A regional training authority equips vocational colleges with small robot cells and buys by open tender. Trainees learn to program an industrial-type arm, then use it to spray water-based paint on small workpieces in a ventilated bench booth. It needs a desktop six-axis articulated robot arm with its controls, screen and emergency stop, carrying an automatic air spray gun.

The gun is the authority's standard one: 0.44 kg, held on a 10 mm round post. Other tools must fit the same arm. One instructor sets it on a bench, free-standing or bolted down, and plugs it in. Colleges do their own repairs with hand tools. When the emergency stop is pressed, motor power must go off and the arm must stay up.

The maker is a small builder of training machines. It cannot pay for dedicated tooling, and two fitters do all the assembly.

| Target | Value |
|---|---|
| Volume | 200 a year |
| Price delivered, with gun | at most €3,000 |
| Payload, tool included | 1 kg, centred up to 40 mm ahead of the tool face |
| Reach, shoulder axis to tool face | at least 440 mm |
| Travel: base, roll, tool | ±180° |
| Travel: shoulder / elbow / wrist bend with gun | ±100° / ±110° / ±90° |
| Speed: base / shoulder and elbow / roll and bend / tool | 60 / 40 / 90 / 180°/s |
| Repeatability at the gun | ±2 mm |
| Bench space, arm upright, plugs and cable included | 360 × 480 mm |
| Mass | at most 20 kg |
| Supply | 230 V, 350 W |
| Tool face | ISO 9409-1-25-4-M4 |
| Room | up to 30 °C, paint mist |

# The design

**1. What hangs on each joint**

The worst case is the arm level at full reach. I allow 4.5 kg of links beyond the shoulder, centred 220 mm out.

- Shoulder: 9.81 × (1 × 0.529 + 4.5 × 0.22) = 14.9 N m.
- Elbow: 9.81 × (1 × 0.307 + 1.3 × 0.17) = 5.2 N m.
- Bend, and roll with the wrist square: 9.81 × 0.09 = 0.9 N m.

**2. The arm stands on its electronics**

A separate cabinet would need a second place on the bench and leave the arm light at its foot. The control box, 315 × 285 mm, therefore becomes the base. Its feet stand on two bars, the front ones 190 mm ahead of the base axis. Links of 222 and 217 mm, plus 50 mm to the tool face, reach 489 mm.

With 1 kg aboard and the arm level and forward, I estimate 16.8 kg, or 165 N, centred 77 mm ahead of the base axis and 245 mm up. A stop at the shoulder's peak of 25.4 N m adds 25.4 − 14.9 = 10.5 N m. Feet under the box's corners, 114 mm ahead, would hold only 165 × 0.037 = 6 N m. The bars, of 4 mm stainless steel, carry the feet out, so the stop meets 165 × 0.113 = 19 N m in front. With the arm turned that way, it meets 165 × 0.071 = 12 N m at the sides and 165 × 0.121 = 20 N m behind.

**3. Drives that €3,000 can buy**

Six servo joints with strain-wave gears would use up the price alone. I take stepper motors, toothed belts and counted steps, with one home switch per axis. Each switch reads a magnet strip covering half the travel, so within the travel it tells which way home lies.

Rated torque = 0.64 × holding torque × current share × ratio × efficiency. The 0.64 allows for running loss and reserve.

| Axis | Motor, N m | Ratio | Rated, N m | Needed, N m |
|---|---|---|---|---|
| Base | 1.2 | 9 | 4.9 | acceleration only |
| Shoulder | 1.9 | 20 | 20.4 | 14.9 |
| Elbow | 0.26 | 75.6 | 8.0 | 5.2 |
| Roll | 0.65 | 13.3 | 1.7 | 0.9 |
| Bend | 0.42 | 11.3 | 1.55 | 0.9 |
| Tool | 0.14 | 19.2 | 0.55 | 0.3 (1 kg, 30 mm off axis) |

**4. A base with a free centre**

The loom must rise through the base axis, so the motor stands behind the column and drives 108 teeth printed round its foot. Two idlers wrap the belt round six teeth of the pinion. A bought 200 mm aluminium turntable ring carries the column.

**5. The shoulder needs two belt stages**

One stage, 12 to 80 teeth, would give 1.9 × 0.8 × 0.9 × 6.7 = 9 N m: too little. A 3 N m planetary gearhead before a 5:1 belt gives 15 N m, with nothing spare. I use 18:72, then 16:80.

The second belt is T5, 20 mm wide. At the 25.4 N m stall peak it pulls 25.4 / 0.0637 = 400 N, which is its whole working pull. The payload case asks 234 N.

Its idlers are pushed apart, the one on the tight side with up to 560 N, so both are bolted to one 4 mm stainless plate. The print carries what the two pushes do not cancel.

**6. The elbow motor sits in the upper arm**

A geared motor lies across the arm, halfway to the elbow, and a 10 mm T5 belt drives the elbow drum. Putting the motor at the elbow would add its weight at twice the distance. Shoulder and elbow turn in 25 × 37 × 7 bearings on hollow aluminium axles with an 18 mm bore; the loom passes through those on the far side.

**7. Roll and bend in a slim forearm**

The roll motor stands behind the elbow, with two belt stages to a hollow shaft. A bend motor there would have to drive through that shaft, whose 12 mm bore carries the wires. It goes in the forearm, lying along it, which calls for a quarter-turn belt. That belt is only 3 mm wide, so its twisted spans of 46 and 66 mm are over 15 widths long. A countershaft and a 9 mm belt finish the drive.

The tool motor and gearhead lie inside the wrist. The aluminium hub on the gearhead's shaft has the standard tool face; a turned bracket with a 10 mm post holds the gun.

**8. Wires that bend instead of twisting**

A straight loom through the roll axis would take half a turn of twist within the elbow's 150 mm. Slip rings for every core cost too much. The base winds a two-turn coil on the column's floor. Elbow and roll each wind two flat ribbons round a hub, like a clock spring. The shoulder and the wrist bend twist the loom along their axes; its life there is to be tested.

**9. Half a turn each way, then a solid stop**

A fixed stop takes its own width out of a full turn. At base and roll, a loose stop is therefore pushed aside first and blocks about 2° past half a turn.

**10. The stop button**

It opens two relays in the 24 V motor rail, sets two brakes and cuts the socket for the paint gun's air valve. The brake holds 1 × 20 = 20 N m at the shoulder. At the elbow the belt's working pull sets the limit: 200 × 0.050 = 10 N m. A single relay with a welded contact would leave the motors live, so the two are in series. Before each restart the controller closes each one alone, and the rail behind them must stay dead.

The roll and bend motors must get brakes too. The load is only 0.9 / 11.3 = 0.08 N m at the motor, plus a reserve to stop a moving tool, but the price is a longer forearm, the shorter bend motor at the roll too, to clear the upper arm, and wider room for the elbow's ribbons. The brakes' heat inside the print is to be tested. How forearm, elbow and ribbons make room for them is to be worked out. The model below still lacks these brakes and the belt covers asked for at the end, and both hold up its release.

**11. Printed links, metal where it is hot or highly loaded**

Thirty-one moulds at €3,000 would add 31 × 3,000 / 200 = €465 to each arm in the first year, so the links are printed. PLA softens near 60 °C, PETG near 80 °C. The shoulder motor sits on a 3 mm aluminium plate whose edges alone touch the print, with a fan above it.

**Making**

- PETG, printed: links, housings and caps. Cheeks lie flat on the printer so that bending runs along the layers. Bearing seats are milled afterwards and dowel holes reamed.
- Steel sheet, 1.2 to 2.5 mm, laser-cut and bent: tray, cover, motor bracket. They are powder coated, bare at the earth points.
- Aluminium plate, laser-cut: base plate, front panel, motor plates.
- Stainless steel plate, 4 mm, laser-cut: idler plates, foot bars.
- Turned 7075: axles, roll shaft, hub, gun bracket, idler pins.
- Countershafts: stainless 303 for roll and wrist, tempered 42CrMo4 at the shoulder.
- Bought: motors, gearheads, brakes, belts, metal pulleys, bearings, drivers, supply, screen, switches, filter mats, hand unit, gun.

**Assembly and service**

1. Screw the foot bars under the box; wire, test and close it.
2. Fit plate, stop, ring and column; lay the base coil; fit the shoulder motor, then the base motor and belt.
3. Fit shoulder floor, countershaft, first belt and far cheek.
4. Build the wrist into the forearm, the forearm into the elbow, the elbow into the upper arm, and mate the loom's two plugs there.
5. Hang the arm on the far cheek, loop the belt and close the near cheek.
6. Mate the three plugs in the shoulder's loop, tension the belts, fit the last caps and the gun, home the axes.

A snap-in hatch opens the column at the shoulder motor. The main shoulder and elbow belts come off once their near cheek is removed.

**Check**

| Target | Verdict |
|---|---|
| Price | Not costed; served by steppers, belts and printing without moulds. Parts, labour and delivery must be added up before release |
| Volume | 200 a year is about one arm each working day for the two fitters; hours of assembly and printing to be worked out |
| Payload | Drives meet it by calculation; printed links to be tested |
| Reach | Met: 489 mm |
| Travel | Met by the joints: ±180°; shoulder ±115°, elbow ±130°, bend ±105° with gun. To be tested with the gun's hoses on |
| Speed | To be tested; the fastest motor turns 576 rpm |
| Repeatability | To be tested; nothing measures a lost step, so the controller must recheck the home switches between jobs. Play in gearheads, belts and turntable is still to be summed |
| Bench space | Met: 356 × 467 mm, over foot bars and cable loop |
| Mass | Estimated 16.2 kg without the hand unit; to be weighed |
| Standing free | Estimated to tip at 25° to the front, 16° to a side and 26° to the rear, with 1 kg aboard and the arm stretched that way; to be tested, also with hard stops of the raised arm, which push higher up. Longer foot screws bolt it down |
| Supply | Not shown: 24 V × 14.6 A = 350 W is the power supply's full output, at which its losses would take the mains draw past 350 W. The real load of motors, brakes, fans and board is to be worked out; mains draw to be tested |
| Tool face | Met: four M4 on a 25 mm circle, 16 mm pilot, 4 mm pin hole |
| Stays up at a stop | Shoulder and elbow held by calculation, 20 N m against 14.9 and 10 against 5.2; the jolt on their belts when a moving arm is stopped is to be worked out. Missed at roll and wrist, which have no brake and can turn until the tool hangs. The tool axis has none either; whether its unpowered gearmotor holds 0.3 N m is to be tested |
| 30 °C room | Shoulder motor estimated at 67 °C; to be tested |
| Paint mist | To be tested; joints, belts and fans are open. Mist drawn into the box could reach the 230 V terminals, so filter mats with a self-adhesive edge cover its air inlets. A clogged mat peels off by a tab at the front; a new one is slid in, its liner drawn out and its edge pressed up with a ruler. Cooling to be tested with them |
| Hand-tool repair | To be tested; the roll belts need the elbow opened |

The belts are the tightest point. At a stall the shoulder and elbow belts reach their full working pull, with nothing left for pretension. The first belts of roll and bend see 31 N against 26 and 27 N. All four drivers must be set to less current, so that pull and pretension together stay within the working pull. The payload case leaves room for that: 234 of 400 N at the shoulder, 104 of 200 N at the elbow and about 13 N on those first belts. The new settings are to be worked out. Open belts also leave places to pinch a finger, and this need is missed: screwed-on covers must close the belts in, and how they clear the swinging links and the loom is to be worked out.

The booth must stay shut while the arm runs by itself, so a switch on its door opens the stop circuit. The shut door locks in the screen and buttons, so a hand unit outside carries stop, start and an enabling switch. Hand unit and door switch, of which the model has only the socket so far, come in the box, on one lead for that socket at the rear; unplugged, it keeps the motors off. With the door open the arm moves only while the enabling switch is held, and the controller keeps the tool to 250 mm/s. After a stop, start is pressed once to reset and again to run.

design.py (build123d, millimetres) builds the pieces and their assembly, and ends with product, the parts list, where each made piece names the folder of its shop programs. Its other words: bodies: what moves as one, the first standing still; joins: how the copies of a body hold; joints: a tree, each at 0 in the pose drawn; stops: copies that meet at the end of a range; couples: gears, screws, belts and cables; followers: pushed along until they touch; cables: drawn only; order: each copy with the way it comes from, and how far; show: about six seconds of the product at work; pushed: stays until it is moved on; yearly: how many are made in a year; spec: the ratings, loads, sizes and flows of such a product; drives: what moves each axis; tools: tool points with their payload; unit: two parts of one bought reducer or screw. Part 1 of 6:

FILE: design.py
"""Desktop six-axis robot arm with printed links, steppers and toothed belts, on its control box, carrying a spray gun."""

import math
from collections import defaultdict
from functools import cache
from typing import NamedTuple

from build123d import *


CUT, KEEP = Mode.SUBTRACT, Mode.INTERSECT
X, Y, Z = Vector(1, 0, 0), Vector(0, 1, 0), Vector(0, 0, 1)
STANDING, HANGING = (Align.CENTER, Align.CENTER, Align.MIN), (Align.CENTER, Align.CENTER, Align.MAX)
BOTH = (-1, 1)

# ---------------------------------------------------------------- axes and pose
SHOULDER_Z, UPPER_ARM, FOREARM, TOOL_FACE = 420, 222, 217, 50
BASE_TURN, ARM_RISE, FOREARM_RISE, TOOL_RISE = -14, 16.5, -66.5, 0

# Each link has x along it and y along its hinge; the near side is -y.
ON_BASE = Location()
ON_COLUMN = Pos(0, 0, SHOULDER_Z) * Rot(0, 0, BASE_TURN)
ON_ARM = ON_COLUMN * Rot(0, -ARM_RISE, 0)
ON_ELBOW = ON_ARM * Pos(UPPER_ARM, 0, 0) * Rot(0, ARM_RISE - FOREARM_RISE, 0)
ON_WRIST = ON_ELBOW * Pos(FOREARM, 0, 0) * Rot(0, FOREARM_RISE - TOOL_RISE, 0)


def circle_of(radius, count=4, first=45, centre=(0, 0)):
    turns = [math.radians(first + 360 * k / count) for k in range(count)]
    return [(centre[0] + radius * math.cos(a), centre[1] + radius * math.sin(a)) for a in turns]


def corners_of(wide, high, centre=(0, 0)):
    return [(centre[0] + i * wide / 2, centre[1] + j * high / 2) for i in BOTH for j in BOTH]


def at_x(x, spots):
    return [(x, y, z) for y, z in spots]


def at_y(y, spots):
    return [(x, y, z) for x, z in spots]


def at_z(z, spots):
    return [(x, y, z) for x, y in spots]


# ---------------------------------------------------------------- standard parts
CAP, BUTTON, SUNK = "ISO4762", "ISO7380", "ISO10642"
HEADS = {CAP: {3: (5.5, 3, 2.5), 4: (7, 4, 3)}, BUTTON: {3: (5.7, 1.65, 2), 4: (7.6, 2.2, 2.5)}, SUNK: {3: (6.72, 1.86, 2), 4: (8.96, 2.48, 2.5)}}  # diameter, height, key
CLEARANCE, PITCH, INSERT_LENGTH = {3: 3.4, 4: 4.5}, {3: 0.5, 4: 0.7}, {3: 5, 4: 8}
NUTS, WASHERS = {3: (5.5, 2.4, 4), 4: (7, 3.2, 5)}, {3: (3.2, 7, 0.5), 4: (4.3, 9, 0.8)}  # ISO 4032, with the height of ISO 10511; ISO 7089
SQUARE_NUT, THICK_WASHER, SLEEVE_D = (7, 3.2), (4.3, 12, 1.6), 8  # DIN 557 M4; DIN 7349; steel sleeves round M4 bolts
SPRING_PIN, KEY = (3, 16), (2, 16, 1.2)  # ISO 8752; DIN 6885 A: side, length, depth in the shaft
CLINCH = {3: (4.2, 6.3, 1.5), 4: (5.4, 7.9, 2)}  # shank, body, height
BEARINGS = {6805: (25, 37, 7, 28.8), 6803: (17, 26, 5, 19.9), 608: (8, 22, 7, 12.5), 698: (8, 19, 6, 11.5), 688: (8, 16, 5, 10.6), 685: (5, 11, 5, 6.9), 624: (4, 13, 5, 6.9)}  # bore, outside, width, over the inner ring
SENSOR, STRIP, LEAD_BORE = (10, 6, 3), (2, 1.5), 6  # home switch, section of its magnet strip, and the bore that its plug passes
DOWEL, DOWEL_HOLE = (4, 10), (4.02, 6.5)
FLAT, SEAT_TIGHT = 0.5, 0.06  # depth of the flat under a set screw; interference of a bearing in a printed seat


class Nema(NamedTuple):
    side: float
    holes: float
    thread: int
    pilot: float
    pilot_high: float
    shaft: float
    shaft_long: float


NEMA17, NEMA23 = Nema(42.3, 31, 3, 22, 2, 5, 24), Nema(56.4, 47.14, 4, 38.1, 1.6, 8, 21)
NEMA17_POCKET, MOTOR_SLIDE = 43, 1.5  # the motors of J4 and J5 slide this far each way to tension their belts
J1_MOTOR_LONG, J2_MOTOR_LONG, J3_MOTOR_LONG, J4_MOTOR_LONG, J5_MOTOR_LONG, J6_MOTOR_LONG = 56, 76, 34, 60, 40, 20
J2_BRAKE, J3_BRAKE = (56, 29), (39, 14)
GEARHEAD, GEARHEAD_RATIO, GEARHEAD_HOLES, GEARHEAD_SHAFT = (36, 34), 19.19, circle_of(14, 4, 0), 8  # on the motors of J3 and J6


class Screws(NamedTuple):
    """A set of like screws. They cross the joint face at the points, point along way, and have their heads grip behind it."""
    kind: str
    d: int
    length: int
    grip: float
    way: Vector
    points: list

    def places(self, back=0):
        return [Plane(Vector(p) - self.way * back, z_dir=-self.way).location for p in self.points]


class Dowels(NamedTuple):
    """Dowels that lie along y, half on each side of a joint face"""
    y: float
    spots: list


# ---------------------------------------------------------------- toothed belts
class Tooth(NamedTuple):
    name: str
    pitch: float
    land: float  # from the pitch line to the pulley's rim
    back: float
    high: float
    root: float
    tip: float

    def radius(self, teeth):
        return teeth * self.pitch / math.tau


# For each mm of width, a tooth carries 2.4 N (T5), 1.7 N (3 mm pitch) or 1 N (GT2), and the working pull is 20 N (T5, GT3), 9 N (HTD3) or 4.4 N (GT2).
# The T5 belts have highly flexible cords, which allow pinions from 12 teeth and idlers from 18 mm on the belt's back.
T5, GT2 = Tooth("T5", 5, 0.42, 0.58, 1.2, 2.65, 1.8), Tooth("GT2", 2, 0.25, 0.38, 0.7, 1.1, 0.6)
GT3, HTD3 = Tooth("GT3", 3, 0.38, 0.89, 1.15, 1.9, 1), Tooth("HTD3", 3, 0.38, 0.8, 1.15, 1.9, 1)
IDLER_BEND, J2_IDLER_BEND, JOCKEY_R = BEARINGS[698][1] / 2 + T5.back, BEARINGS[608][1] / 2 + T5.back, BEARINGS[624][1] / 2


class Belt(NamedTuple):
    """An endless belt in a plane. Wheels are (x, y, pitch radius), anticlockwise; an idler on its back has a negative radius. A groove of the first wheel lies at phase."""
    form: Tooth
    wide: float
    plane: Plane
    wheels: list
    phase: float = 0

    def wraps(self):
        """For each wheel: the normal where the belt runs on, the angle of wrap, and the free span that follows."""
        normals, spans = [], []
        for (x0, y0, r0), (x1, y1, r1) in zip(self.wheels, self.wheels[1:] + self.wheels[:1]):
            apart = math.hypot(x1 - x0, y1 - y0)
            normals.append(math.atan2(y1 - y0, x1 - x0) - math.acos((r0 - r1) / apart))
            spans.append(math.sqrt(apart**2 - (r0 - r1) ** 2))
        return [(normals[k - 1], (normals[k] - normals[k - 1]) % math.copysign(math.tau, wheel[2]), spans[k]) for k, wheel in enumerate(self.wheels)]

    def length(self, wheels=None):
        return sum(wheel[2] * wrap + span for wheel, (_, wrap, span) in list(zip(self.wheels, self.wraps()))[:wheels])

    def teeth(self):
        """How far along the pitch line each tooth lies."""
        count = round(self.length() / self.form.pitch)
        first = (math.radians(self.phase) - self.wraps()[0][0]) * self.wheels[0][2] % self.form.pitch
        return [first + k * self.length() / count for k in range(count)]

    def point(self, along, out):
        along %= self.length()
        for (x, y, r), (start, wrap, span) in zip(self.wheels, self.wraps()):
            if along <= r * wrap + span + 1e-9:
                a, run = start + min(along, r * wrap) / r, max(along - r * wrap, 0)
                return x + (r + out) * math.cos(a) - run * math.sin(a), y + (r + out) * math.sin(a) + run * math.cos(a)
            along -= r * wrap + span

    def turn(self, k):
        """The angle at which wheel k meshes."""
        if k == 0:
            return self.phase
        on = min(s for s in self.teeth() if s >= self.length(k)) - self.length(k)
        return math.degrees(self.wraps()[k][0] + on / self.wheels[k][2])

    def seat(self, k, flip=False):
        """The place of pulley k, its hub along the plane's normal or against it."""
        return self.plane.location * Pos(*self.wheels[k][:2]) * Rot(0, 0, self.turn(k)) * Rot(180 * flip, 0, 0)


def tensioned(belt_at, length, slack, tight):
    """The belt with its motor or idler moved from slack toward tight until it has its stock length."""
    for _ in range(30):
        middle = (slack + tight) / 2
        slack, tight = (middle, tight) if belt_at(middle).length() < length else (slack, middle)
    return belt_at(round(middle, 2))


def plane_y(y):
    return Plane.XZ.offset(-y)


def plane_x(x):
    return Plane((x, 0, 0), x_dir=Z, z_dir=X)


# ---------------------------------------------------------------- control box
BOX_WIDE, BOX_FRONT, BOX_REAR, BOX_FLOOR, BOX_TOP = 315, -124, 161, 10, 138
SHEET, COVER_SHEET, PANEL, LIP, SKIRT, COVER_PLAY = 1.2, 1.5, 1.5, 18, 20, 0.3
TRAY_HALF, TRAY_FRONT, TRAY_TOP, DECK = BOX_WIDE / 2 - COVER_SHEET - COVER_PLAY, BOX_FRONT + PANEL, BOX_TOP - COVER_SHEET, BOX_FLOOR + SHEET
SKIRT_ENDS, RELIEF, LIP_NOTCH = (-100, 138), (2, 4), (1.3, 4)
EDGE_BREAK = 0.2  # on the cut edges of tray, cover and panel
PANEL_SIZE, PANEL_Z = (303, 114), 74
SCREEN_AT, SCREEN_VIEW, SCREEN_GLASS = (-61, 77), (156, 88), (165, 100)
STOP_AT, RESET_AT, START_AT, BUTTON_HOLE = (86, 102), (51, 49), (116, 49), 22.3  # IEC 60947-5-1 hole for 22 mm buttons
SCREEN_POSTS, STANDOFF = corners_of(175, 90, SCREEN_AT), 8
BOX_BOLTS, BOX_FEET = corners_of(284, 263, (0, 17.5)), corners_of(334, 415, (0, 17.5))  # for bolting down, longer screws go through bench and feet into the bars' threads
FOOT_BAR, FOOT_BAR_AT = (44, 437, 4), (156, 17.5)  # one on each side carries the feet out from under the box
FOOT_BAR_HOLES, FOOT_BAR_THREADS = [[(x - FOOT_BAR_AT[0], y - FOOT_BAR_AT[1]) for x, y in spots if x > 0] for spots in (BOX_BOLTS, BOX_FEET)]
SUPPLY_AT, SUPPLY_SIZE, SUPPLY_HOLES = (-38, -16), (215, 115, 30), corners_of(150, 50)
DRIVERS_AT, DRIVER_SIZE = [(-122 + 28 * k, 92) for k in range(6)], (22, 96, 56)
BOARD_AT, BOARD_SIZE, BOARD_HOLES = (92, 101), (100, 110, 1.6), corners_of(90, 76)
BOARD_SOCKETS = {**{f"J{k + 1}": (-38, 25 - 10 * k) for k in range(6)}, "power": (-28, -46), "stop": (10, -47), "buttons": (28, -47), "relay": (38, -24), "booth": (0, 4), "screen": (38, -12), "usb": (38, 4), "valve": (38, 18), "fan": (-28, 47), "arm": (16, 47)}
# Sockets with unlike pins differ in series or in pin count, so no lead fits another's socket: JST PH, XH and, in the stop circuit, latching VH
JST_PH, JST_XH, JST_VH = 2, 2.5, 3.96
SOCKET_PITCH = {**dict.fromkeys(BOARD_SOCKETS, JST_XH), "power": 5.08, "stop": JST_VH, "relay": JST_VH, "booth": JST_VH, "buttons": JST_PH, "usb": JST_PH, "fan": JST_PH}
RELAYS_AT, EARTH_AT, BOND_AT, COVER_BOND_AT, VALVE_AT, BOOTH_AT, VALVE_HOLE = [(98, -8), (127, -8)], (77, 18), (77, -22), (-60, -60), (58, 62), (84, 40), 12.2
INLET_AT, INLET_CUT, SOCKET_AT, SOCKET_HOLE, USB_AT, USB_CUT, BOX_FAN_AT = (118, 92), (27.5, 47.5), (0, 92), 29, (58, 96), (13, 12), (-85, 92)  # IEC 60320 C14 inlet
FLOOR_VENTS, FRONT_VENTS = [(78 + 8 * k, -66) for k in range(7)], [(-124 + 8 * k, -96) for k in range(24)]  # the front row feeds the supply with air
FILTERS, FILTER_THICK = {"Front filter": ((-32, -96), (198, 46)), "Side filter": ((102, -77.5), (62, 83))}, 3  # mats under the vents: middle, size
COVER_TOP_SCREWS = Screws(BUTTON, 3, 6, SHEET + COVER_SHEET, -Z, [(x, y, TRAY_TOP - SHEET) for xs, y in (((-149, 0, 149), TRAY_FRONT + 9), ((-149, 149), BOX_REAR - 9)) for x in xs])  # all clear of the base plate
COVER_SIDE_SCREWS = [Screws(BUTTON, 3, 6, SHEET + COVER_SHEET + COVER_PLAY, X * -s, [(s * (TRAY_HALF - SHEET), y, BOX_FLOOR + 12) for y in (-90, 19, 128)]) for s in BOTH]
FOOT_BAR_SCREWS = Screws(BUTTON, 4, 8, FOOT_BAR[2] + SHEET, Z, at_z(DECK, BOX_BOLTS))
BOX_FOOT_SCREWS = Screws(BUTTON, 4, 8, 2.8, Z, at_z(BOX_FLOOR - FOOT_BAR[2], BOX_FEET))
SUPPLY_SCREWS = Screws(BUTTON, 4, 5, SHEET, Z, [(SUPPLY_AT[0] + x, SUPPLY_AT[1] + y, DECK) for x, y in SUPPLY_HOLES])
DRIVER_SCREWS = Screws(CAP, 3, 6, 3 + SHEET, -Z, [(x, y + s * 44, BOX_FLOOR) for x, y in DRIVERS_AT for s in BOTH])
RELAY_SCREWS = Screws(CAP, 3, 6, 3 + SHEET, -Z, [(x, y + s * 22, BOX_FLOOR) for x, y in RELAYS_AT for s in BOTH])
BOARD_SCREWS = Screws(BUTTON, 3, 6, BOARD_SIZE[2], -Z, [(BOARD_AT[0] + x, BOARD_AT[1] + y, BOX_FLOOR + STANDOFF) for x, y in BOARD_HOLES])
SCREEN_SCREWS = Screws(BUTTON, 3, 6, 1.6, -Y, at_y(TRAY_FRONT + STANDOFF, SCREEN_POSTS))
INLET_SCREWS = Screws(CAP, 3, 8, 3 + SHEET, -Y, [(INLET_AT[0] + s * 20, BOX_REAR - SHEET, INLET_AT[1]) for s in BOTH])
SOCKET_SCREWS = Screws(CAP, 3, 8, 3 + SHEET, -Y, at_y(BOX_REAR - SHEET, corners_of(31, 31, SOCKET_AT)))
USB_SCREWS = Screws(BUTTON, 3, 6, SHEET, -Y, [(USB_AT[0] + s * 14, BOX_REAR - SHEET, USB_AT[1]) for s in BOTH])
BOX_FAN_SCREWS = Screws(CAP, 3, 18, 15 + SHEET, Y, at_y(BOX_REAR, corners_of(50, 50, BOX_FAN_AT)))

# ---------------------------------------------------------------- base plate and J1
PLATE_SIZE, PLATE_Y, PLATE_UNDER = (296, 266, 6), 23, 150
PLATE_TOP = PLATE_UNDER + PLATE_SIZE[2]
PLATE_FEET, SPARE_HOLES = corners_of(244, 210, (0, PLATE_Y)), [(-120, 145), (-134, 116)]
LOOM_SLOT, LOOM_SLOT_Y, LOOM_D, TIE_Y = (24, 66), 17, 10, 148
TIE_HOLES = [(s * (LOOM_D / 2 + 1), TIE_Y) for s in BOTH]
PLATE_WINDOWS, PLATE_WINDOW = [(s * 43, 0) for s in BOTH], (36, 80)  # under the column
RING_OUT, RING_SPLIT, RING_IN, RING_THICK, RING_LIFT = 200, 172, 140, 9, 1
RING_UNDER = PLATE_TOP + 5
RING_SCREWS = Screws(SUNK, 4, 20, 5 + RING_THICK, -Z, at_z(PLATE_TOP, circle_of(93.5)))
J1_TEETH, J1_BELT_Z = (108, 12), 180
J1_IDLERS_AT, J1_IDLER_SLEEVE = [(16, 108), (-16, 108)], 16  # they wrap the belt round six of the pinion's teeth
J1_BELT = tensioned(lambda y: Belt(T5, 10, Plane.XY.offset(J1_BELT_Z), [(0, 0, T5.radius(J1_TEETH[0])), (*J1_IDLERS_AT[0], -IDLER_BEND), (0, y, T5.radius(J1_TEETH[1])), (*J1_IDLERS_AT[1], -IDLER_BEND)], BASE_TURN), 620, 120, 140)
J1_MOTOR_AT, J1_MOTOR_Z = J1_BELT.wheels[2][:2], 196  # behind the column
BRACKET_SHEET, BRACKET_DEEP, BRACKET_HALF, BRACKET_FOOT = 2.5, 58, 46, 70
J1_MOTOR_SCREWS = Screws(BUTTON, 4, 8, BRACKET_SHEET, Z, at_z(J1_MOTOR_Z, corners_of(NEMA23.holes, NEMA23.holes, J1_MOTOR_AT)))
BRACKET_SLOTS, BRACKET_SLOT = corners_of(124, 34), 11
BRACKET_SCREWS = Screws(BUTTON, 4, 8, BRACKET_SHEET, -Z, [(x, J1_MOTOR_AT[1] + y, PLATE_TOP) for x, y in BRACKET_SLOTS])
J1_SENSOR_R, POST_HIGH, POST_HALF = 63, 14, 18
TOGGLE_AT, TOGGLE_SIZE, TOGGLE_BOSS, TOGGLE_SLEEVE, TOGGLE_TOP, TOGGLE_SWING = (0, -35), (6, 18), 13, 16, 19, 38  # the end stop of J1
POST_SCREWS = Screws(BUTTON, 4, 8, 3, -Z, [(s * 12.5, -33, PLATE_TOP) for s in BOTH])
TOGGLE_SCREW = Screws(BUTTON, 4, 25, TOGGLE_SLEEVE + THICK_WASHER[2], -Z, at_z(PLATE_TOP, [TOGGLE_AT]))
PLATE_THREADS = [p[:2] for screws in (RING_SCREWS, BRACKET_SCREWS, POST_SCREWS, TOGGLE_SCREW) for p in screws.points] + J1_IDLERS_AT
PLATE_SCREWS = Screws(SUNK, 4, 25, PLATE_TOP - TRAY_TOP, -Z, at_z(TRAY_TOP, PLATE_FEET))

# ---------------------------------------------------------------- belt tensioners of J2 and J3
IDLER_OUT, IDLER_TRAVEL = 17, (13, 22)  # the fixed idler; the ends of the other one's slot
CARRIER_HOLES, CARRIER_HALF, CARRIER_NOSE, CARRIER_DEEP, SLEEVE_HOLE, PIN_HEAD = 13, 7, 8, (5, 20), SLEEVE_D + 0.2, (11, 1.5)
IDLER_PLATE, IDLER_PLATE_HOLE, IDLER_PLATE_SCREWS = 4, 4.2, corners_of(60, 15, (4, 0))
JACK_DEEP, JACK_NUT, JACK_HEAD = 10, 34.5, 38


class Idlers(NamedTuple):
    """Which bearings lie side by side and how many, how deep the steel plate and the nuts' recess lie under the cheek's inner face, and the lengths of the screws"""
    bearing: int
    count: int
    sink: float
    deep: float
    bolt: int
    clamp: int
    jack: int


J2_IDLERS, J3_IDLERS = Idlers(608, 3, 0.5, 28.5, 60, 16, 16), Idlers(698, 2, 1, 24, 45, 12, 25)

# ---------------------------------------------------------------- column and shoulder, from the J2 axis
COLUMN_R, COLUMN_WALL, COLUMN_TOP = 80, 5, -131
COLUMN_FOOT = RING_UNDER + RING_THICK + RING_LIFT - SHOULDER_Z
FOOT_TOP, FOOT_SCREW_R = COLUMN_FOOT + 20, 76.5
FOOT_SCREWS = Screws(SUNK, 4, 35, 20 + RING_THICK, Z, at_z(FOOT_TOP, circle_of(FOOT_SCREW_R)))
FORK_HALF, LINK_HALF, ELBOW_HALF, JOINT_GAP = 41, 39.5, 38, 1.5
SHOULDER_R, WAIST, FLOOR_TOP = 62.5, (47, -72), -102
COIL_FLOOR, COIL_HOLE, COIL_TOP = (COLUMN_FOOT + 6.5, COLUMN_FOOT + 8.5), 48, -217  # the loom's coil lies on this floor, which roofs the end stop

# At the shoulder's peak of 25.4 N m the T5 belt pulls 400 N, its working pull, and its 10.1 teeth in mesh bear 484; the GT3 belt pulls 159 N, and its 8.2 teeth bear 209.
J2_TEETH, J2_FIRST_TEETH, J2_SHAFT_Z, J2_IDLER_Z = (80, 16), (72, 18), -97, -75
J2_BELT = tensioned(lambda x: Belt(T5, 20, plane_y(-29), [(0, 0, T5.radius(J2_TEETH[0])), (-IDLER_OUT, J2_IDLER_Z, -J2_IDLER_BEND), (0, J2_SHAFT_Z, T5.radius(J2_TEETH[1])), (x, J2_IDLER_Z, -J2_IDLER_BEND)], ARM_RISE), 490, 25, 9)
J2_MOTOR_Z, J2_FIRST_Y, J2_JOCKEY_Z = -183, 57, -150
J2_FIRST_BELT = tensioned(lambda x: Belt(GT3, 15, plane_y(J2_FIRST_Y), [(0, J2_SHAFT_Z, GT3.radius(J2_FIRST_TEETH[0])), (0, J2_MOTOR_Z, GT3.radius(J2_FIRST_TEETH[1])), (x, J2_JOCKEY_Z, -JOCKEY_R - GT3.back)], J2_BELT.turn(2)), 318, 26, 8)
J2_JOCKEY, J2_JOCKEY_PAD, J2_JOCKEY_COUNT = J2_FIRST_BELT.wheels[2][:2], (J2_FIRST_Y + 11.8, 77.5), 4
J2_PLATE, J2_PLATE_GROOVE, J2_SLIDE = (100, 82.8, 3), 5, (-1.5, 3)  # the motor slides on this plate: down takes up 2.9 of belt, up gives 5.9 of slack
J2_MOTOR_Y = FORK_HALF - J2_PLATE[2]
J2_SHAFT_ENDS, J2_FAR_SEAT, PEDESTAL_HALF = (-46, 72), 67, 7.5
HATCH, HATCH_OPENING, HATCH_SKIN, JAMB_Y = (68, 68), (62, 60), 2.4, -56
BIG_CAP_D, BIG_CAP_SEAT, BIG_CAP_FACE, BIG_CAP_POSTS = 92, -64, -103, circle_of(32.5, 4, 62)
CAP_D, CAP_THICK, CAP_HOLES, CAP_BORE = 50, 5, circle_of(20.5), 32
SHOULDER_CAP_Y, SENSOR_R, LOOM_EXIT = 84, 32, (166, -167)  # the loom's hole: degrees round the column, height
J2_MOTOR_SCREWS = Screws(CAP, 4, 10, J2_PLATE[2] + WASHERS[4][2], -Y, at_y(J2_MOTOR_Y, corners_of(NEMA23.holes, NEMA23.holes, (0, J2_MOTOR_Z))))
J2_JACK_LONG = 30
J2_JACK = Screws("ISO4026", 4, J2_JACK_LONG, J2_JACK_LONG + J2_MOTOR_Z + NEMA23.side / 2 - COLUMN_TOP, -Z, [(-10, J2_MOTOR_Y - 3.5, COLUMN_TOP)])  # pushes the motor down against its belt; its insert goes in from below
FLOOR_SCREWS = Screws(CAP, 4, 12, 5, -Z, at_z(COLUMN_TOP, [p for a in (-21, 0, 21) for p in circle_of(72, 2, a)]))
FORK_SCREWS = {s: Screws(CAP, 4, 16, 9, Y * -s, [(i * 56, s * FORK_HALF, -123) for i in BOTH]) for s in BOTH}
FORK_LONG_SCREWS = {s: Screws(CAP, 4, 25, 18, Y * -s, [(i * 44, s * FORK_HALF, -113) for i in BOTH]) for s in BOTH}
FORK_DOWELS = {s: Dowels(s * FORK_HALF, [(-44, -125), (44, -125)]) for s in BOTH}
BLOCK_SCREWS = Screws(CAP, 3, 12, 7, -Z, [(s * 16, 0, FLOOR_TOP) for s in BOTH])
COLUMN_FAN_AT, COLUMN_FAN_BORE, INLET_ROOM = (0, 9), 37, (-123, -115)
INLET_SLOTS, INLET_SLOT, INLET_Y = (-16.5, -5.5, 5.5, 16.5), 9.4, (9.5, 28.5)  # under the countershaft: 714 mm2, nine tenths of the fan's annulus
COLUMN_FAN_SCREWS = Screws(CAP, 3, 16, 10, Z, at_z(COLUMN_TOP, corners_of(32, 32, COLUMN_FAN_AT)))
BIG_CAP_SCREWS = Screws(CAP, 4, 12, 4.5, Y, at_y(BIG_CAP_FACE + 9, BIG_CAP_POSTS))

# ---------------------------------------------------------------- axles of J2, J3 and J5
AXLE_FLANGE, AXLE_SHOULDER, AXLE_BORE, AXLE_HOLES = (44, 3), 27, 18, circle_of(18)
DRIVE_AXLE_LONG, DRIVE_AXLE_BORE, DRIVE_AXLE_HOLES = 18, 12, circle_of(9.25, 4, 0)
DRIVE_AXLE_TAP = (9, 11)  # thread, drilled depth
AXLE_LINER = (11, DRIVE_AXLE_BORE - 0.1, DRIVE_AXLE_LONG + AXLE_FLANGE[1] - 0.2)  # keeps the wrist's loom off the metal: bore, outside, length

# ---------------------------------------------------------------- upper arm, from the J2 axis
DRUM_R, DRUM_WALL, DRUM_END, DRUM_END_HALF, DRUM_BELT_SIDE = 62.5, 4, 66, 48, 18
SADDLE, SADDLE_R, SADDLE_HORNS, BLOCK_HALF = 139, 90, 147, 40
ARM_ROOT, ARM_ROOT_R, ARM_HEAD_R = 104, 36, 48.5
ARM_SIDE = [(60, 57), (170, 68.5), (280, 73)]  # along the arm, out from its middle
ELBOW_CAP_Y = {-1: -74, 1: 86}
J3_TEETH, J3_MOTOR_X, J3_MOTOR_Y, J3_IDLER_X = (63, 16), 110, -23, 161.5
J3_BELT = tensioned(lambda z: Belt(T5, 10, plane_y(-33), [(UPPER_ARM, 0, T5.radius(J3_TEETH[0])), (J3_IDLER_X, IDLER_OUT, -IDLER_BEND), (J3_MOTOR_X, 0, T5.radius(J3_TEETH[1])), (J3_IDLER_X, -z, -IDLER_BEND)], FOREARM_RISE - ARM_RISE), 460, 25, 9)
J3_BEARING_Y, J3_SHAFT_LONG, J3_KEY_AT = -50, 32, 14
DRUM_DOWELS, ARM_DOWELS = Dowels(0, [(60, -18), (60, 18)]), {s: Dowels(s * LINK_HALF, [(81, -16), (81, 16)]) for s in BOTH}
GEARHEAD_SCREWS = Screws(SUNK, 3, 8, 3, Y, [(J3_MOTOR_X + x, J3_MOTOR_Y, z) for x, z in GEARHEAD_HOLES])
KEEPER_SCREWS = Screws(CAP, 4, 16, 11.8, Y, [(J3_MOTOR_X, J3_BEARING_Y, s * 11) for s in BOTH])  # their washers keep the pinion's bearing
ARM_FAN_X, ARM_FAN_Y, ARM_LOOM_Z = 168, 53, 30
DRUM_SCREWS = Screws(CAP, 4, 16, 9, -Y, at_y(0, [(-38, 38), (-38, -38), (38, 46), (38, -46)]))
SADDLE_SCREWS = Screws(CAP, 4, 45, 37.5, -X, at_x(DRUM_END, corners_of(12, 68)))
ARM_SCREWS = {s: Screws(CAP, 4, 25, 18, Y * -s, at_y(s * LINK_HALF, corners_of(37, 42, (111, 0)))) for s in BOTH}
ARM_FAN_SCREWS = Screws(CAP, 3, 20, 12.5, -Y, at_y(ARM_FAN_Y, corners_of(32, 32, (ARM_FAN_X, 0))))

# ---------------------------------------------------------------- elbow, from the J3 axis
ELBOW_R, ELBOW_REAR, ELBOW_NOSE, ELBOW_BELT_SIDE = 50.5, -63, 84.5, -25
J4_MOTOR_X, MOTOR_PLATE, LUG_R = -13, (48, 3), 27
J4_TEETH, J4_FIRST_TEETH = (48, 16), (80, 18)
BUSH, BUSH_X, BUSH_THROW, BUSH_LEVER, LEVER_X = (19, 20), 9, 2, (4, 14.5), 14  # the lever's side and reach
J4_BELT = tensioned(lambda z: Belt(GT3, 9, plane_x(36), [(0, 0, GT3.radius(J4_TEETH[0])), (z, -BUSH_THROW, GT3.radius(J4_TEETH[1]))]), 186, 40, 45)
J4_SHAFT_Z, J4_SHAFT_ENDS = J4_BELT.wheels[1][0], (-7, 42)
J4_FIRST_BELT = tensioned(lambda z: Belt(GT2, 6, plane_x(3.5), [(J4_SHAFT_Z, -BUSH_THROW, GT2.radius(J4_FIRST_TEETH[0])), (z, 0, GT2.radius(J4_FIRST_TEETH[1]))], J4_BELT.turn(1)), 192, MOTOR_SLIDE, -MOTOR_SLIDE)
J4_MOTOR_Z, J4_JACK_X, J4_JACK_NUT = J4_FIRST_BELT.wheels[1][0], -28, 30
BUSH_SCREW = Screws("ISO4026", 3, 16, 0, Y, [(LEVER_X, 8.5, J4_SHAFT_Z + 12)])  # its insert goes in from the bore
ROLL_BEARINGS, ROLL_START, ROLL_FLANGE, ROLL_BORE, NECK_D, NECK_X, NECK_BORE = (23.5, 67), 23, 4, 12, 36, 79, 19
STOP_RING, STOP_RING_X, STOP_RING_LUG = (19.2, 22), (44, 50), (24.5, 7)  # the end stop of J4: radii, faces, reach and half angle of its outer lug
STOP_RING_FLANK = 35  # degrees from the middle of its inner lug to the screw that bears on it
STOP_RING_SWING = STOP_RING_FLANK + 2
ELBOW_SCREWS, ELBOW_NUTS_Y = Screws(CAP, 3, 40, 19, Y, at_y(0, [(-49, 27), (-49, -27), (-13, 57.5), (20, 57.5), (52, 27), (52, -27), (74, 24), (74, -24)])), 17.5
ELBOW_DOWELS = Dowels(0, [(-37, -28.5), (-37, 28.5)])
J4_MOTOR_SCREWS = Screws(BUTTON, 3, 6, MOTOR_PLATE[1], -X, at_x(J4_MOTOR_X, corners_of(NEMA17.holes, NEMA17.holes, (0, J4_MOTOR_Z))))
ROLL_HOLES = circle_of(14, 6, 30)
ROLL_SCREWS = Screws(SUNK, 3, 8, ROLL_FLANGE, X, at_x(NECK_X, ROLL_HOLES))
J4_SENSOR_R = 26.5

# ---------------------------------------------------------------- forearm, from the J3 axis
FOREARM_ROWS = [(85.5, 58, 57, 27), (105, 66, 58, 21), (128, 78, 59, 15), (156, 87, 60, 10), (181, 90, 60, 8)]  # x, wide, high, corner radius
FOREARM_ROOT, WRIST_FORK, WRIST_HALF, WRIST_R = FOREARM_ROWS[0][0], 31.5, 30, 30
BRIDGE_X, BRIDGE_TOP, FOREARM_CHEEK_X, WRIST_CAP_Y, FOREARM_SIDE = 161, 176, 119, -60, 45
J5_MOTOR_X, J5_SHAFT_X, J5_FIRST_Y, J5_BELT_Y, J5_RECESS_Y, J5_RECESS_R, J5_TRAVEL = 116, 171, -48, 52, -38, 18.5, 130
J5_TEETH, J5_FIRST_TEETH, J5_SHAFT_ENDS = (54, 14), (38, 13), (-56, 64)
J5_FIRST_WIDE, J5_MOTOR_Y = 3, 4  # the first belt is narrow and its motor lies off the middle, so that each twisted span is over 15 belt widths long
J5_WHEEL_ROOM = (42, -44)  # lets that belt pass over the flange of its large pulley: diameter, floor
J5_BELT = tensioned(lambda z: Belt(HTD3, 9, plane_y(J5_BELT_Y), [(FOREARM, 0, HTD3.radius(J5_TEETH[0])), (J5_SHAFT_X, 0, HTD3.radius(J5_TEETH[1])), (184, -z, -JOCKEY_R - HTD3.back)], TOOL_RISE - FOREARM_RISE), 204, 18, 8)
J5_JOCKEY, J5_JOCKEY_NUT, J5_JACK_NUT = J5_BELT.wheels[2][:2], 40, -25

# The first belt's long and short span aim at one corner. The idler in that corner leans square to both, so that the belt runs true both ways.
J5_CORNER, J5_IDLER, J5_IDLER_SHIM, WEDGE, RIB_HALF, RIB_Y = Vector(97, J5_FIRST_Y, 9.5), (12, 15, 5.6), 2, 6, 4, -42.5  # the idler's tread, flange and width
J5_BEND, J5_RUN, J5_ACROSS = J5_IDLER[0] / 2 + HTD3.back, J5_SHAFT_X - J5_CORNER.X, J5_MOTOR_Y - J5_FIRST_Y
J5_RISE = math.degrees(math.asin(HTD3.radius(J5_FIRST_TEETH[0]) / math.hypot(J5_RUN, J5_CORNER.Z)) - math.atan2(J5_CORNER.Z, J5_RUN))
J5_FALL = math.degrees(math.atan2(J5_CORNER.Z, J5_ACROSS) - math.asin(HTD3.radius(J5_FIRST_TEETH[1]) / math.hypot(J5_ACROSS, J5_CORNER.Z)))
J5_LONG_SPAN, J5_SHORT_SPAN = X.rotate(Axis.Y, -J5_RISE), Y.rotate(Axis.X, -J5_FALL)
J5_IDLER_AXIS = J5_LONG_SPAN.cross(J5_SHORT_SPAN).normalized()
J5_IDLER_AT = J5_CORNER + (J5_LONG_SPAN + J5_SHORT_SPAN) * J5_BEND / J5_LONG_SPAN.cross(J5_SHORT_SPAN).length
WEDGE_END = J5_IDLER_AT - J5_IDLER_AXIS * (J5_IDLER[2] / 2 + J5_IDLER_SHIM)
WEDGE_MITRE, WEDGE_STUD, WEDGE_TAP = J5_IDLER_AXIS.get_angle(Z), 3.7, (4.5, 5.5)  # depths of stud, thread and drill
WEDGE_PLAY = 0.3  # in its hole, filled by epoxy
WEDGE_HOLES = [(Z * s * WEDGE_END.Z, (Z * -s).rotate(Axis.Y, s * WEDGE_MITRE)) for s in BOTH]  # mouth, way in
WEDGE_AT = Plane((WEDGE_END.X, WEDGE_END.Y, 0), x_dir=(J5_IDLER_AXIS.X, J5_IDLER_AXIS.Y, 0), z_dir=Z).location
AIR_WAY = ((-5, 5), (18, 25))  # above and below the wrist motor
# The wrist motor's screws are tight on shoulder washers, which slide in the slots of its wall, and are never loosened. A jack screw, reached between the belt's strands, bears the belt's pull
SHOULDER_WASHER, J5_WALL, J5_JACK, J5_JACK_SEAT = (4, 5, 6, 1), 4.8, (J5_MOTOR_X + 5, 7), J5_MOTOR_Y - 26  # shank and its length, flange and its thickness
J5_MOTOR_HOLES = [(y, z) for y, z in corners_of(NEMA17.holes, NEMA17.holes, (J5_MOTOR_Y, 0)) if y < 0 or z > 0]  # the belt pulls on the near two and presses the far side to the wall; the magnet strip lies before the fourth
J5_MOTOR_SCREWS = Screws(CAP, 3, 10, SHOULDER_WASHER[1] + SHOULDER_WASHER[3], X, at_x(J5_MOTOR_X, J5_MOTOR_HOLES))
BRIDGE_SCREWS = Screws(CAP, 3, 8, 3, -X, at_x(BRIDGE_X, corners_of(20, 51.5)))
FOREARM_SCREWS = Screws(CAP, 3, 12, 7, -Y, at_y(WRIST_FORK, corners_of(30, 51, (142, 0))))
FOREARM_DOWELS = Dowels(WRIST_FORK, [(150, -14), (150, 14)])
J5_SENSOR_R = 25.5

# ---------------------------------------------------------------- wrist and tool, from the J5 axis
NOSE_D, NOSE_SEAM, NOSE_END, TOOL_FLANGE_D, TOOL_GAP = 58, 36, 42, 47, 0.6
J6_GEAR_X, J6_SHAFT_LONG, J6_SHAFT_TAP, NOSE_BORE, J6_SENSOR_R = 27, 15, 8, 42, 20
J6_MOTOR_X = J6_GEAR_X - GEARHEAD[1]
HUB_D, HUB_PILOT, TOOL_R = 31.5, 16, 12.5  # tool face to ISO 9409-1-25-4-M4, with its 4 mm pin hole
HUB_THICK, HUB_BOSS, HUB_START, HUB_SCREW_X, TOOL_HOLES = 11, 19, 30, 33.5, circle_of(TOOL_R)
BRACKET_DISC, BRACKET_SPIGOT, GUN_POST = (37, 3), 3.5, (10, 16)
BRACKET_PILOT = HUB_PILOT - 0.1  # its play lets the pin find its hole
WRIST_SCREWS, WRIST_DOWELS = Screws(CAP, 3, 50, 23.4, Y, at_y(0, corners_of(19, 50))), Dowels(0, [(0, -26), (0, 26)])
NOSE_SCREWS = Screws(CAP, 3, 8, 2.8, -X, at_x(NOSE_SEAM, circle_of(25)))
J6_GEAR_SCREWS = Screws(BUTTON, 3, 8, 4, -X, [(J6_GEAR_X, *tuple(Vector(p).rotate(Axis.Z, 45))[:2]) for p in GEARHEAD_HOLES])
WRIST_PULLEY_SCREWS = Screws(CAP, 3, 12, 5, -Y, at_y(WRIST_HALF + DRIVE_AXLE_LONG, DRIVE_AXLE_HOLES))
HUB_END_SCREW = Screws(BUTTON, 4, 8, THICK_WASHER[2], -X, [(J6_GEAR_X + J6_SHAFT_LONG, 0, 0)])
TOOL_SCREWS = Screws(SUNK, 4, 12, BRACKET_DISC[1], -X, at_x(TOOL_FACE, TOOL_HOLES))
GUN_AXIS, GUN_HALF, GUN_SCREW_X = 33, 10, 9  # from the bracket's face
BELTS = {"J1 belt": J1_BELT, "J2 belt": J2_BELT, "J2 first belt": J2_FIRST_BELT, "J3 belt": J3_BELT, "J4 belt": J4_BELT, "J4 first belt": J4_FIRST_BELT, "J5 belt": J5_BELT}


def axle_screws(half, side):
    return Screws(SUNK, 3, 8, AXLE_FLANGE[1], Y * -side, at_y(side * (half - AXLE_FLANGE[1]), AXLE_HOLES))


def cap_screws(x, y):
    return Screws(CAP, 3, 6, 2, Y * -math.copysign(1, y), [(x + u, y, v) for u, v in CAP_HOLES])


def facing(point, way, along=None):
    return Plane(point, x_dir=along, z_dir=way).location


# Home switches and their magnet strips: z points out of the face that they lie in
# A strip covers one half of its axis's travel, so the switch tells in any pose on which side of home the axis stands. Home is the strip's end.
J1_SENSOR, J1_STRIP = Pos(0, -J1_SENSOR_R, PLATE_TOP + POST_HIGH), facing((0, 0, COLUMN_FOOT), -Z, -Y)
J2_SENSOR, J2_STRIP = facing((0, FORK_HALF, -SENSOR_R), -Y, X), facing((0, LINK_HALF, 0), Y, -X)
J3_SENSOR, J3_STRIP = facing((UPPER_ARM, LINK_HALF, SENSOR_R), -Y, X), facing((0, ELBOW_HALF, 0), Y, Z)
J4_SENSOR, J4_STRIP = (Rot(20, 0, 0) * place for place in (facing((ELBOW_NOSE, J4_SENSOR_R, 0), X, Z), facing((FOREARM_ROOT, 0, 0), -X, Y)))
J5_SENSOR, J5_STRIP = facing((-J5_SENSOR_R, -WRIST_HALF, 0), -Y, Z), facing((FOREARM, -WRIST_FORK, 0), Y, -X)
J6_SENSOR, J6_STRIP = facing((NOSE_END, 0, J6_SENSOR_R), X, Y), facing((NOSE_END + TOOL_GAP, 0, 0), -X, Z)
STRIPS = {"Base magnet strip": (J1_SENSOR_R, 180), "Arm magnet strip": (SENSOR_R, 140), "Roll magnet strip": (J4_SENSOR_R, 180), "Wrist magnet strip": (J5_SENSOR_R, 140), "Tool magnet strip": (J6_SENSOR_R, 180)}  # radius, degrees

# Belt tensioners: x runs along the slot toward the jack screw, z outward through the cheek.
J2_TENSIONER, J3_TENSIONER = facing((0, -FORK_HALF, J2_IDLER_Z), -Y, X), facing((J3_IDLER_X, -LINK_HALF, 0), -Y, -Z)
STOP_RING_AT = facing((0, 0, 0), X, -Z)

# A grommet grips the loom above the shoulder's window: bore, groove, outside, web
GROMMET, GROMMET_AT = (7.5, 14, 17.5, 2), facing((0, 67, -20), Vector(0, -1, 3), X)
SHOULDER_WAY, ARM_WAY_HALF = (11.5, 76), 4.5

# Ties anchor each length of the loom that moves: z runs along the loom and x away from its saddle
TIE, TIE_BRIDGE, TIE_SADDLE, BRANCH_D = (2.5, 1), 3, 8, 6.5  # the strap's width and thickness
COIL_START, COIL_END = facing((0, -9, SHOULDER_Z + COIL_FLOOR[1] + LOOM_D / 2 + 1), -Y, Z), facing((-50, -10, -195), Vector(-0.3, 0.7, 0.65), Vector(0.7, 0.3, 0))
ELBOW_ANCHOR, ROLL_ANCHOR = facing((UPPER_ARM - 18.5, 65.5, 0), Z, X), facing((4.5, 25.5, 0.5), X - Y, Z)
FOREARM_ANCHOR = facing((96, 25, -8), Y.rotate(Axis.X, -15), Z.rotate(Axis.X, -15))
CORD_GRIP, CORD_GRIP_PANEL, CORD_GRIP_BARB, WRIST_LOOM_D = (10, 9), 2, 4, 5  # on the wrist, a strain relief bush in the pulley's face: its hole, and across the flats
CORD_GRIP_AT = facing((0, J5_BELT_Y + 6.2, 0), Y, X + Z)

# The loom parts at latched pairs that hang on their cores: three in a row under the wrap of the shoulder's outside loop, and two in a well under the elbow's far cap
CONNECTOR, WELL_R, WELL_Y, SHELF_Y = (7, 11, 14), 27, (48.5, 69), (59, 60.5)
SHOULDER_LOOP = [Vector(p) for p in ((-87, 38, -153), (-82, 57, -134), (-66, 72, -110), (-50, 85, -86), (-31, 92, -65))]
SHOULDER_CONNECTORS = [facing(p, after - before) for before, p, after in zip(SHOULDER_LOOP, SHOULDER_LOOP[1:], SHOULDER_LOOP[2:])]
ARM_CONNECTORS = [facing((UPPER_ARM + 12.5, y, 0), Z, Y) for y in (64.5, 73)]

# At J3 and J4 the loom's cores lie side by side in two high-flex ribbons, one on the other. These are coiled like a clock spring, so the joint bends them and twists nothing
RIBBON, COIL_FEED = 1.1, 3.5  # a ribbon's thickness, which is the pitch of its cores; the gap round the elbow's hub through which the ribbons are fed in
HUB_CHANNEL, HUB_LIP, HUB_PLAY, HUB_TAPER = 7, 4, 0.2, (0.7, 3)  # the shank's tip tapers inside and outside: by how much, over what length


class Coil(NamedTuple):
    """The ribbons leave their hub round its lip, and wind outward, anticlockwise about z of the place, to the wall of their room."""
    place: Location
    hub: float
    wall: float
    room: tuple
    turns: float

    def points(self, layer):
        """The middle of a ribbon at each eighth of a turn; the turns lie closest near the hub."""
        lift, packed, steps = (layer + 0.5) * RIBBON, 2 * RIBBON * self.turns, round(8 * self.turns)
        free = self.wall - self.hub - 2.5 * RIBBON - packed
        lip = [(x, y + self.hub - HUB_LIP) for x, y in [(-1, -HUB_LIP - lift - 0.5), *circle_of(HUB_LIP + lift, 8, -45)[:3]]]
        spiral = [circle_of(self.hub + lift + packed * k / steps + free * (k / steps) ** 1.5, 1, 90 + 45 * k)[0] for k in (0, 0.4, *range(1, steps + 1))]
        return [(self.place * Pos(*p, sum(self.room) / 2)).position for p in lip + spiral]


J3_COIL = Coil(Pos(UPPER_ARM, 0, 0) * facing((0, 0, 0), -Y, X) * Rot(0, 0, 20), 10, WELL_R, (-SHELF_Y[0], -WELL_Y[0]), 3)  # nine cores in each ribbon

J4_COIL = Coil(facing((0, 0, 0), X, -Y) * Rot(0, 0, -25), 8.4, 25, (12.5, 21.5), 3.25)  # seven and six cores; the roll bearings and the pulley slide over its hub


# ================================================================ features that many pieces share
def block(xs, ys, zs, mode=Mode.ADD):
    with Locations((min(xs), min(ys), min(zs))):
        Box(*(abs(b - a) for a, b in (xs, ys, zs)), align=Align.MIN, mode=mode)


def rods(d, long, way, points, mode):
    with Locations(*[facing(p, way * math.copysign(1, long)) for p in points]):
        Cylinder(d / 2, abs(long), align=STANDING, mode=mode)


def round_x(d, x0, x1, spots=((0, 0),), mode=Mode.ADD):
    rods(d, x1 - x0, X, at_x(x0, spots), mode)


def round_y(d, y0, y1, spots=((0, 0),), mode=Mode.ADD):
    rods(d, y1 - y0, Y, at_y(y0, spots), mode)


def round_z(d, z0, z1, spots=((0, 0),), mode=Mode.ADD):
    rods(d, z1 - z0, Z, at_z(z0, spots), mode)


def rod(d, start, end, mode=Mode.ADD):
    run = Vector(end) - Vector(start)
    rods(d, run.length, run.normalized(), [start], mode)


def across(sketch, y0, y1, mode=Mode.ADD):
    """Extrudes a side view from y0 to y1."""
    extrude(plane_y(y0) * sketch, amount=abs(y1 - y0), dir=Y * math.copysign(1, y1 - y0), mode=mode)


def outline(points, radius=0):
    """A polygon; a third number on a point rounds that corner."""
    with BuildSketch() as shape:
        with BuildLine():
            Polyline(*[p[:2] for p in points], close=True)
        make_face()
        for p in points:
            if r := p[2] if len(p) > 2 else radius:
                fillet(shape.vertices().sort_by_distance((*p[:2], 0))[0], r)
    return shape.sketch


def mirrored(half):
    """The points of an outline that is symmetric about its first axis."""
    return half + [(p[0], -p[1], *p[2:]) for p in half[::-1]]


def pear(x0, r0, x1, r1):
    """Two circles on the x axis, joined by their tangents."""
    lean = math.asin((r0 - r1) / (x1 - x0))
    a, b = [(x + r * math.sin(lean), r * math.cos(lean)) for x, r in ((x0, r0), (x1, r1))]
    with BuildSketch() as shape:
        with BuildLine():
            Line(a, b)
            ThreePointArc(b, (x1 + r1, 0), (b[0], -b[1]))
            Line((b[0], -b[1]), (a[0], -a[1]))
            ThreePointArc((a[0], -a[1]), (x0 - r0, 0), a)
        make_face()
    return shape.sketch


def slot(long, wide, spots, turn=0):
    with BuildSketch() as shape:
        with Locations(*spots):
            SlotOverall(long, wide, rotation=turn)
    return shape.sketch


def turned(profile, place=Location(), mode=Mode.ADD):
    """Revolves a profile of (radius, height) about the z axis of a place."""
    revolve(place * Plane.XZ.location * outline(profile), Axis(place.position, Plane(place).z_dir), mode=mode)


def sector(radii, heights, angles, place=Location(), mode=Mode.ADD):
    """Part of a ring about the z axis of a place."""
    section = outline([(radii[i], heights[j]) for i, j in ((0, 0), (1, 0), (1, 1), (0, 1))])
    revolve(place * Rot(0, 0, angles[0]) * Plane.XZ.location * section, Axis(place.position, Plane(place).z_dir), angles[1] - angles[0], mode=mode)


def screw_holes(screws, sink=0):
    """Clearance holes, with a countersink, or a counterbore that runs sink back from the head's seat."""
    head, high, _ = HEADS[screws.kind][screws.d]
    with Locations(*screws.places(screws.grip)):
        Cylinder(CLEARANCE[screws.d] / 2, screws.grip, align=HANGING, mode=CUT)
        if screws.kind == SUNK:
            Cone(screws.d / 2, head / 2, high, align=HANGING, mode=CUT)
        if sink:
            Cylinder(head / 2 + 0.4, sink, align=STANDING, mode=CUT)


def insert_holes(screws):
    """Holes for heat-set inserts, deeper than insert and screw."""
    with Locations(*screws.places()):
        Cylinder((screws.d + 1) / 2, max(INSERT_LENGTH[screws.d], screws.length - screws.grip) + 1, align=HANGING, mode=CUT)


def bearing_seat(number, place, through=0):
    """A press seat with a lead-in, sunk along the place's z; the shoulder touches the outer ring only."""
    _, out, wide, inner = BEARINGS[number]
    way = CAP_BORE if number == 6805 else math.ceil((out + inner) / 2)
    r = (out - SEAT_TIGHT) / 2
    turned([(0, 0), (r + 0.4, 0), (r, 0.4), (r, wide), (way / 2, wide), (way / 2, wide + (through or 1)), (0, wide + (through or 1))], place, CUT)


def dowel_holes(dowels):
    round_y(DOWEL_HOLE[0], dowels.y - DOWEL_HOLE[1], dowels.y + DOWEL_HOLE[1], dowels.spots, CUT)


def axle_seat(half, side):
    round_y(AXLE_FLANGE[0] + 0.2, side * half, side * (half - AXLE_FLANGE[1]), mode=CUT)
    insert_holes(axle_screws(half, side))


def sensor_pocket(place, lead=0):
    with Locations(place):
        Box(SENSOR[0] + 0.3, SENSOR[1] + 0.3, SENSOR[2], align=HANGING, mode=CUT)
        if lead:
            Cylinder(LEAD_BORE / 2, lead, align=HANGING, mode=CUT)


def strip_groove(name, place):
    radius, angle = STRIPS[name]
    sector([radius + s * (STRIP[0] / 2 + 0.05) for s in BOTH], (-STRIP[1], 0), (0, angle + 1), place, CUT)


def nut_pockets(spots, y0, y1):
    """Hexagons that keep M3 nuts from turning."""
    with BuildSketch() as pockets:
        with Locations(*spots):
            RegularPolygon(NUTS[3][0] / 2 + 0.1, 6, major_radius=False)
    across(pockets.sketch, y0, y1, CUT)


def tie_saddle(place, d, reach):
    """A saddle for a loom of diameter d, with a tunnel for its tie; it reaches back to what it stands on."""
    under = -d / 2 - TIE_BRIDGE
    with Locations(place):
        block((-reach, -d / 2), (-d / 2, d / 2), (-TIE_SADDLE / 2, TIE_SADDLE / 2))
        block((under - TIE[1] - 0.8, under), (-d / 2, d / 2), [s * (TIE[0] / 2 + 0.3) for s in BOTH], CUT)


def idler_plate_outline(play=0):
    """Waisted, to leave a wall beside the seat of the shoulder's countershaft."""
    return outline(mirrored([(x + math.copysign(play, way), y + play) for x, y, way in [(-31, 12, -1), (-13, 12, 1), (-8, 9, 1), (6, 9, -1), (11, 12, -1), (39, 12, 1)]]), 3)


def idler_slot(wide, back=0):
    return slot(IDLER_TRAVEL[1] - IDLER_TRAVEL[0] + wide, wide, [(sum(IDLER_TRAVEL) / 2 - back, 0)])


def idler_plate_screws(place, row):
    return Screws(SUNK, 3, 8, IDLER_PLATE, Plane(place).z_dir, [(place * Pos(x, y, row.sink + IDLER_PLATE)).position for x, y in IDLER_PLATE_SCREWS])


def tensioner_ways(place, row):
    """The steel plate's bed, the fixed idler's hole, the carrier's channel and slots, the recess for their nuts, and the jack screw's bore and nut slot."""
    nut = SQUARE_NUT[0] / 2
    extrude(place * idler_plate_outline(0.2), amount=row.sink + IDLER_PLATE, dir=Plane(place).z_dir, mode=CUT)
    insert_holes(idler_plate_screws(place, row))
    with Locations(place):
        round_z(SLEEVE_HOLE, 0, row.deep, [(-IDLER_OUT, 0)], CUT)
        block((-5.5, IDLER_TRAVEL[1] + CARRIER_NOSE), (-CARRIER_HALF - 0.3, CARRIER_HALF + 0.3), (0, CARRIER_DEEP[1]), CUT)
        block((JACK_NUT - SQUARE_NUT[1] - 0.2, JACK_NUT), (-nut - 0.1, nut + 0.1), (0, JACK_DEEP + nut), CUT)
        round_x(CLEARANCE[4], IDLER_TRAVEL[1], JACK_HEAD, [(0, JACK_DEEP)], CUT)
        round_x(8, JACK_HEAD, 60, [(0, JACK_DEEP)], CUT)
    for way in (idler_slot(SLEEVE_HOLE), idler_slot(CLEARANCE[4], CARRIER_HOLES)):
        extrude(place * way, amount=row.deep, mode=CUT)
    extrude(place * Pos(0, 0, row.deep) * slot(54, 12, [(3, 0)]), amount=15, mode=CUT)


@cache
def toothed(form, teeth, bore=0):
    """A pulley's outline, with a groove on +x."""
    rim, play = form.radius(teeth) - form.land, min(form.pitch * 0.04, (form.pitch - form.root) * 0.09)
    with BuildSketch() as wheel:
        Circle(rim)
        with PolarLocations(rim, teeth):
            Polygon((0.2, form.root / 2 + play), (-form.high - play, form.tip / 2 + play), (-form.high - play, -form.tip / 2 - play), (0.2, -form.root / 2 - play), align=None, mode=CUT)
        if bore:
            Circle(bore / 2, mode=CUT)
    return wheel.sketch


# ================================================================ column and shoulder
def hatch_outline(play):
    half, top = HATCH[0] / 2 + play, HATCH[1] / 2 + play
    points = [(half, -top, 7 + play), (half, top, 7 + play), (21 + play, top, 1), (19 + play, top + 6, 3)]
    return Pos(0, J2_MOTOR_Z) * outline(points + [(-x, z, r) for x, z, r in points[::-1]])


def hatch_skin(play, outside):
    with BuildPart() as skin:
        round_z(2 * outside, FOOT_TOP, COLUMN_TOP)
        round_z(2 * (COLUMN_R - HATCH_SKIN), FOOT_TOP, COLUMN_TOP, mode=CUT)
        across(hatch_outline(play), -50, -90, KEEP)
    return skin.part
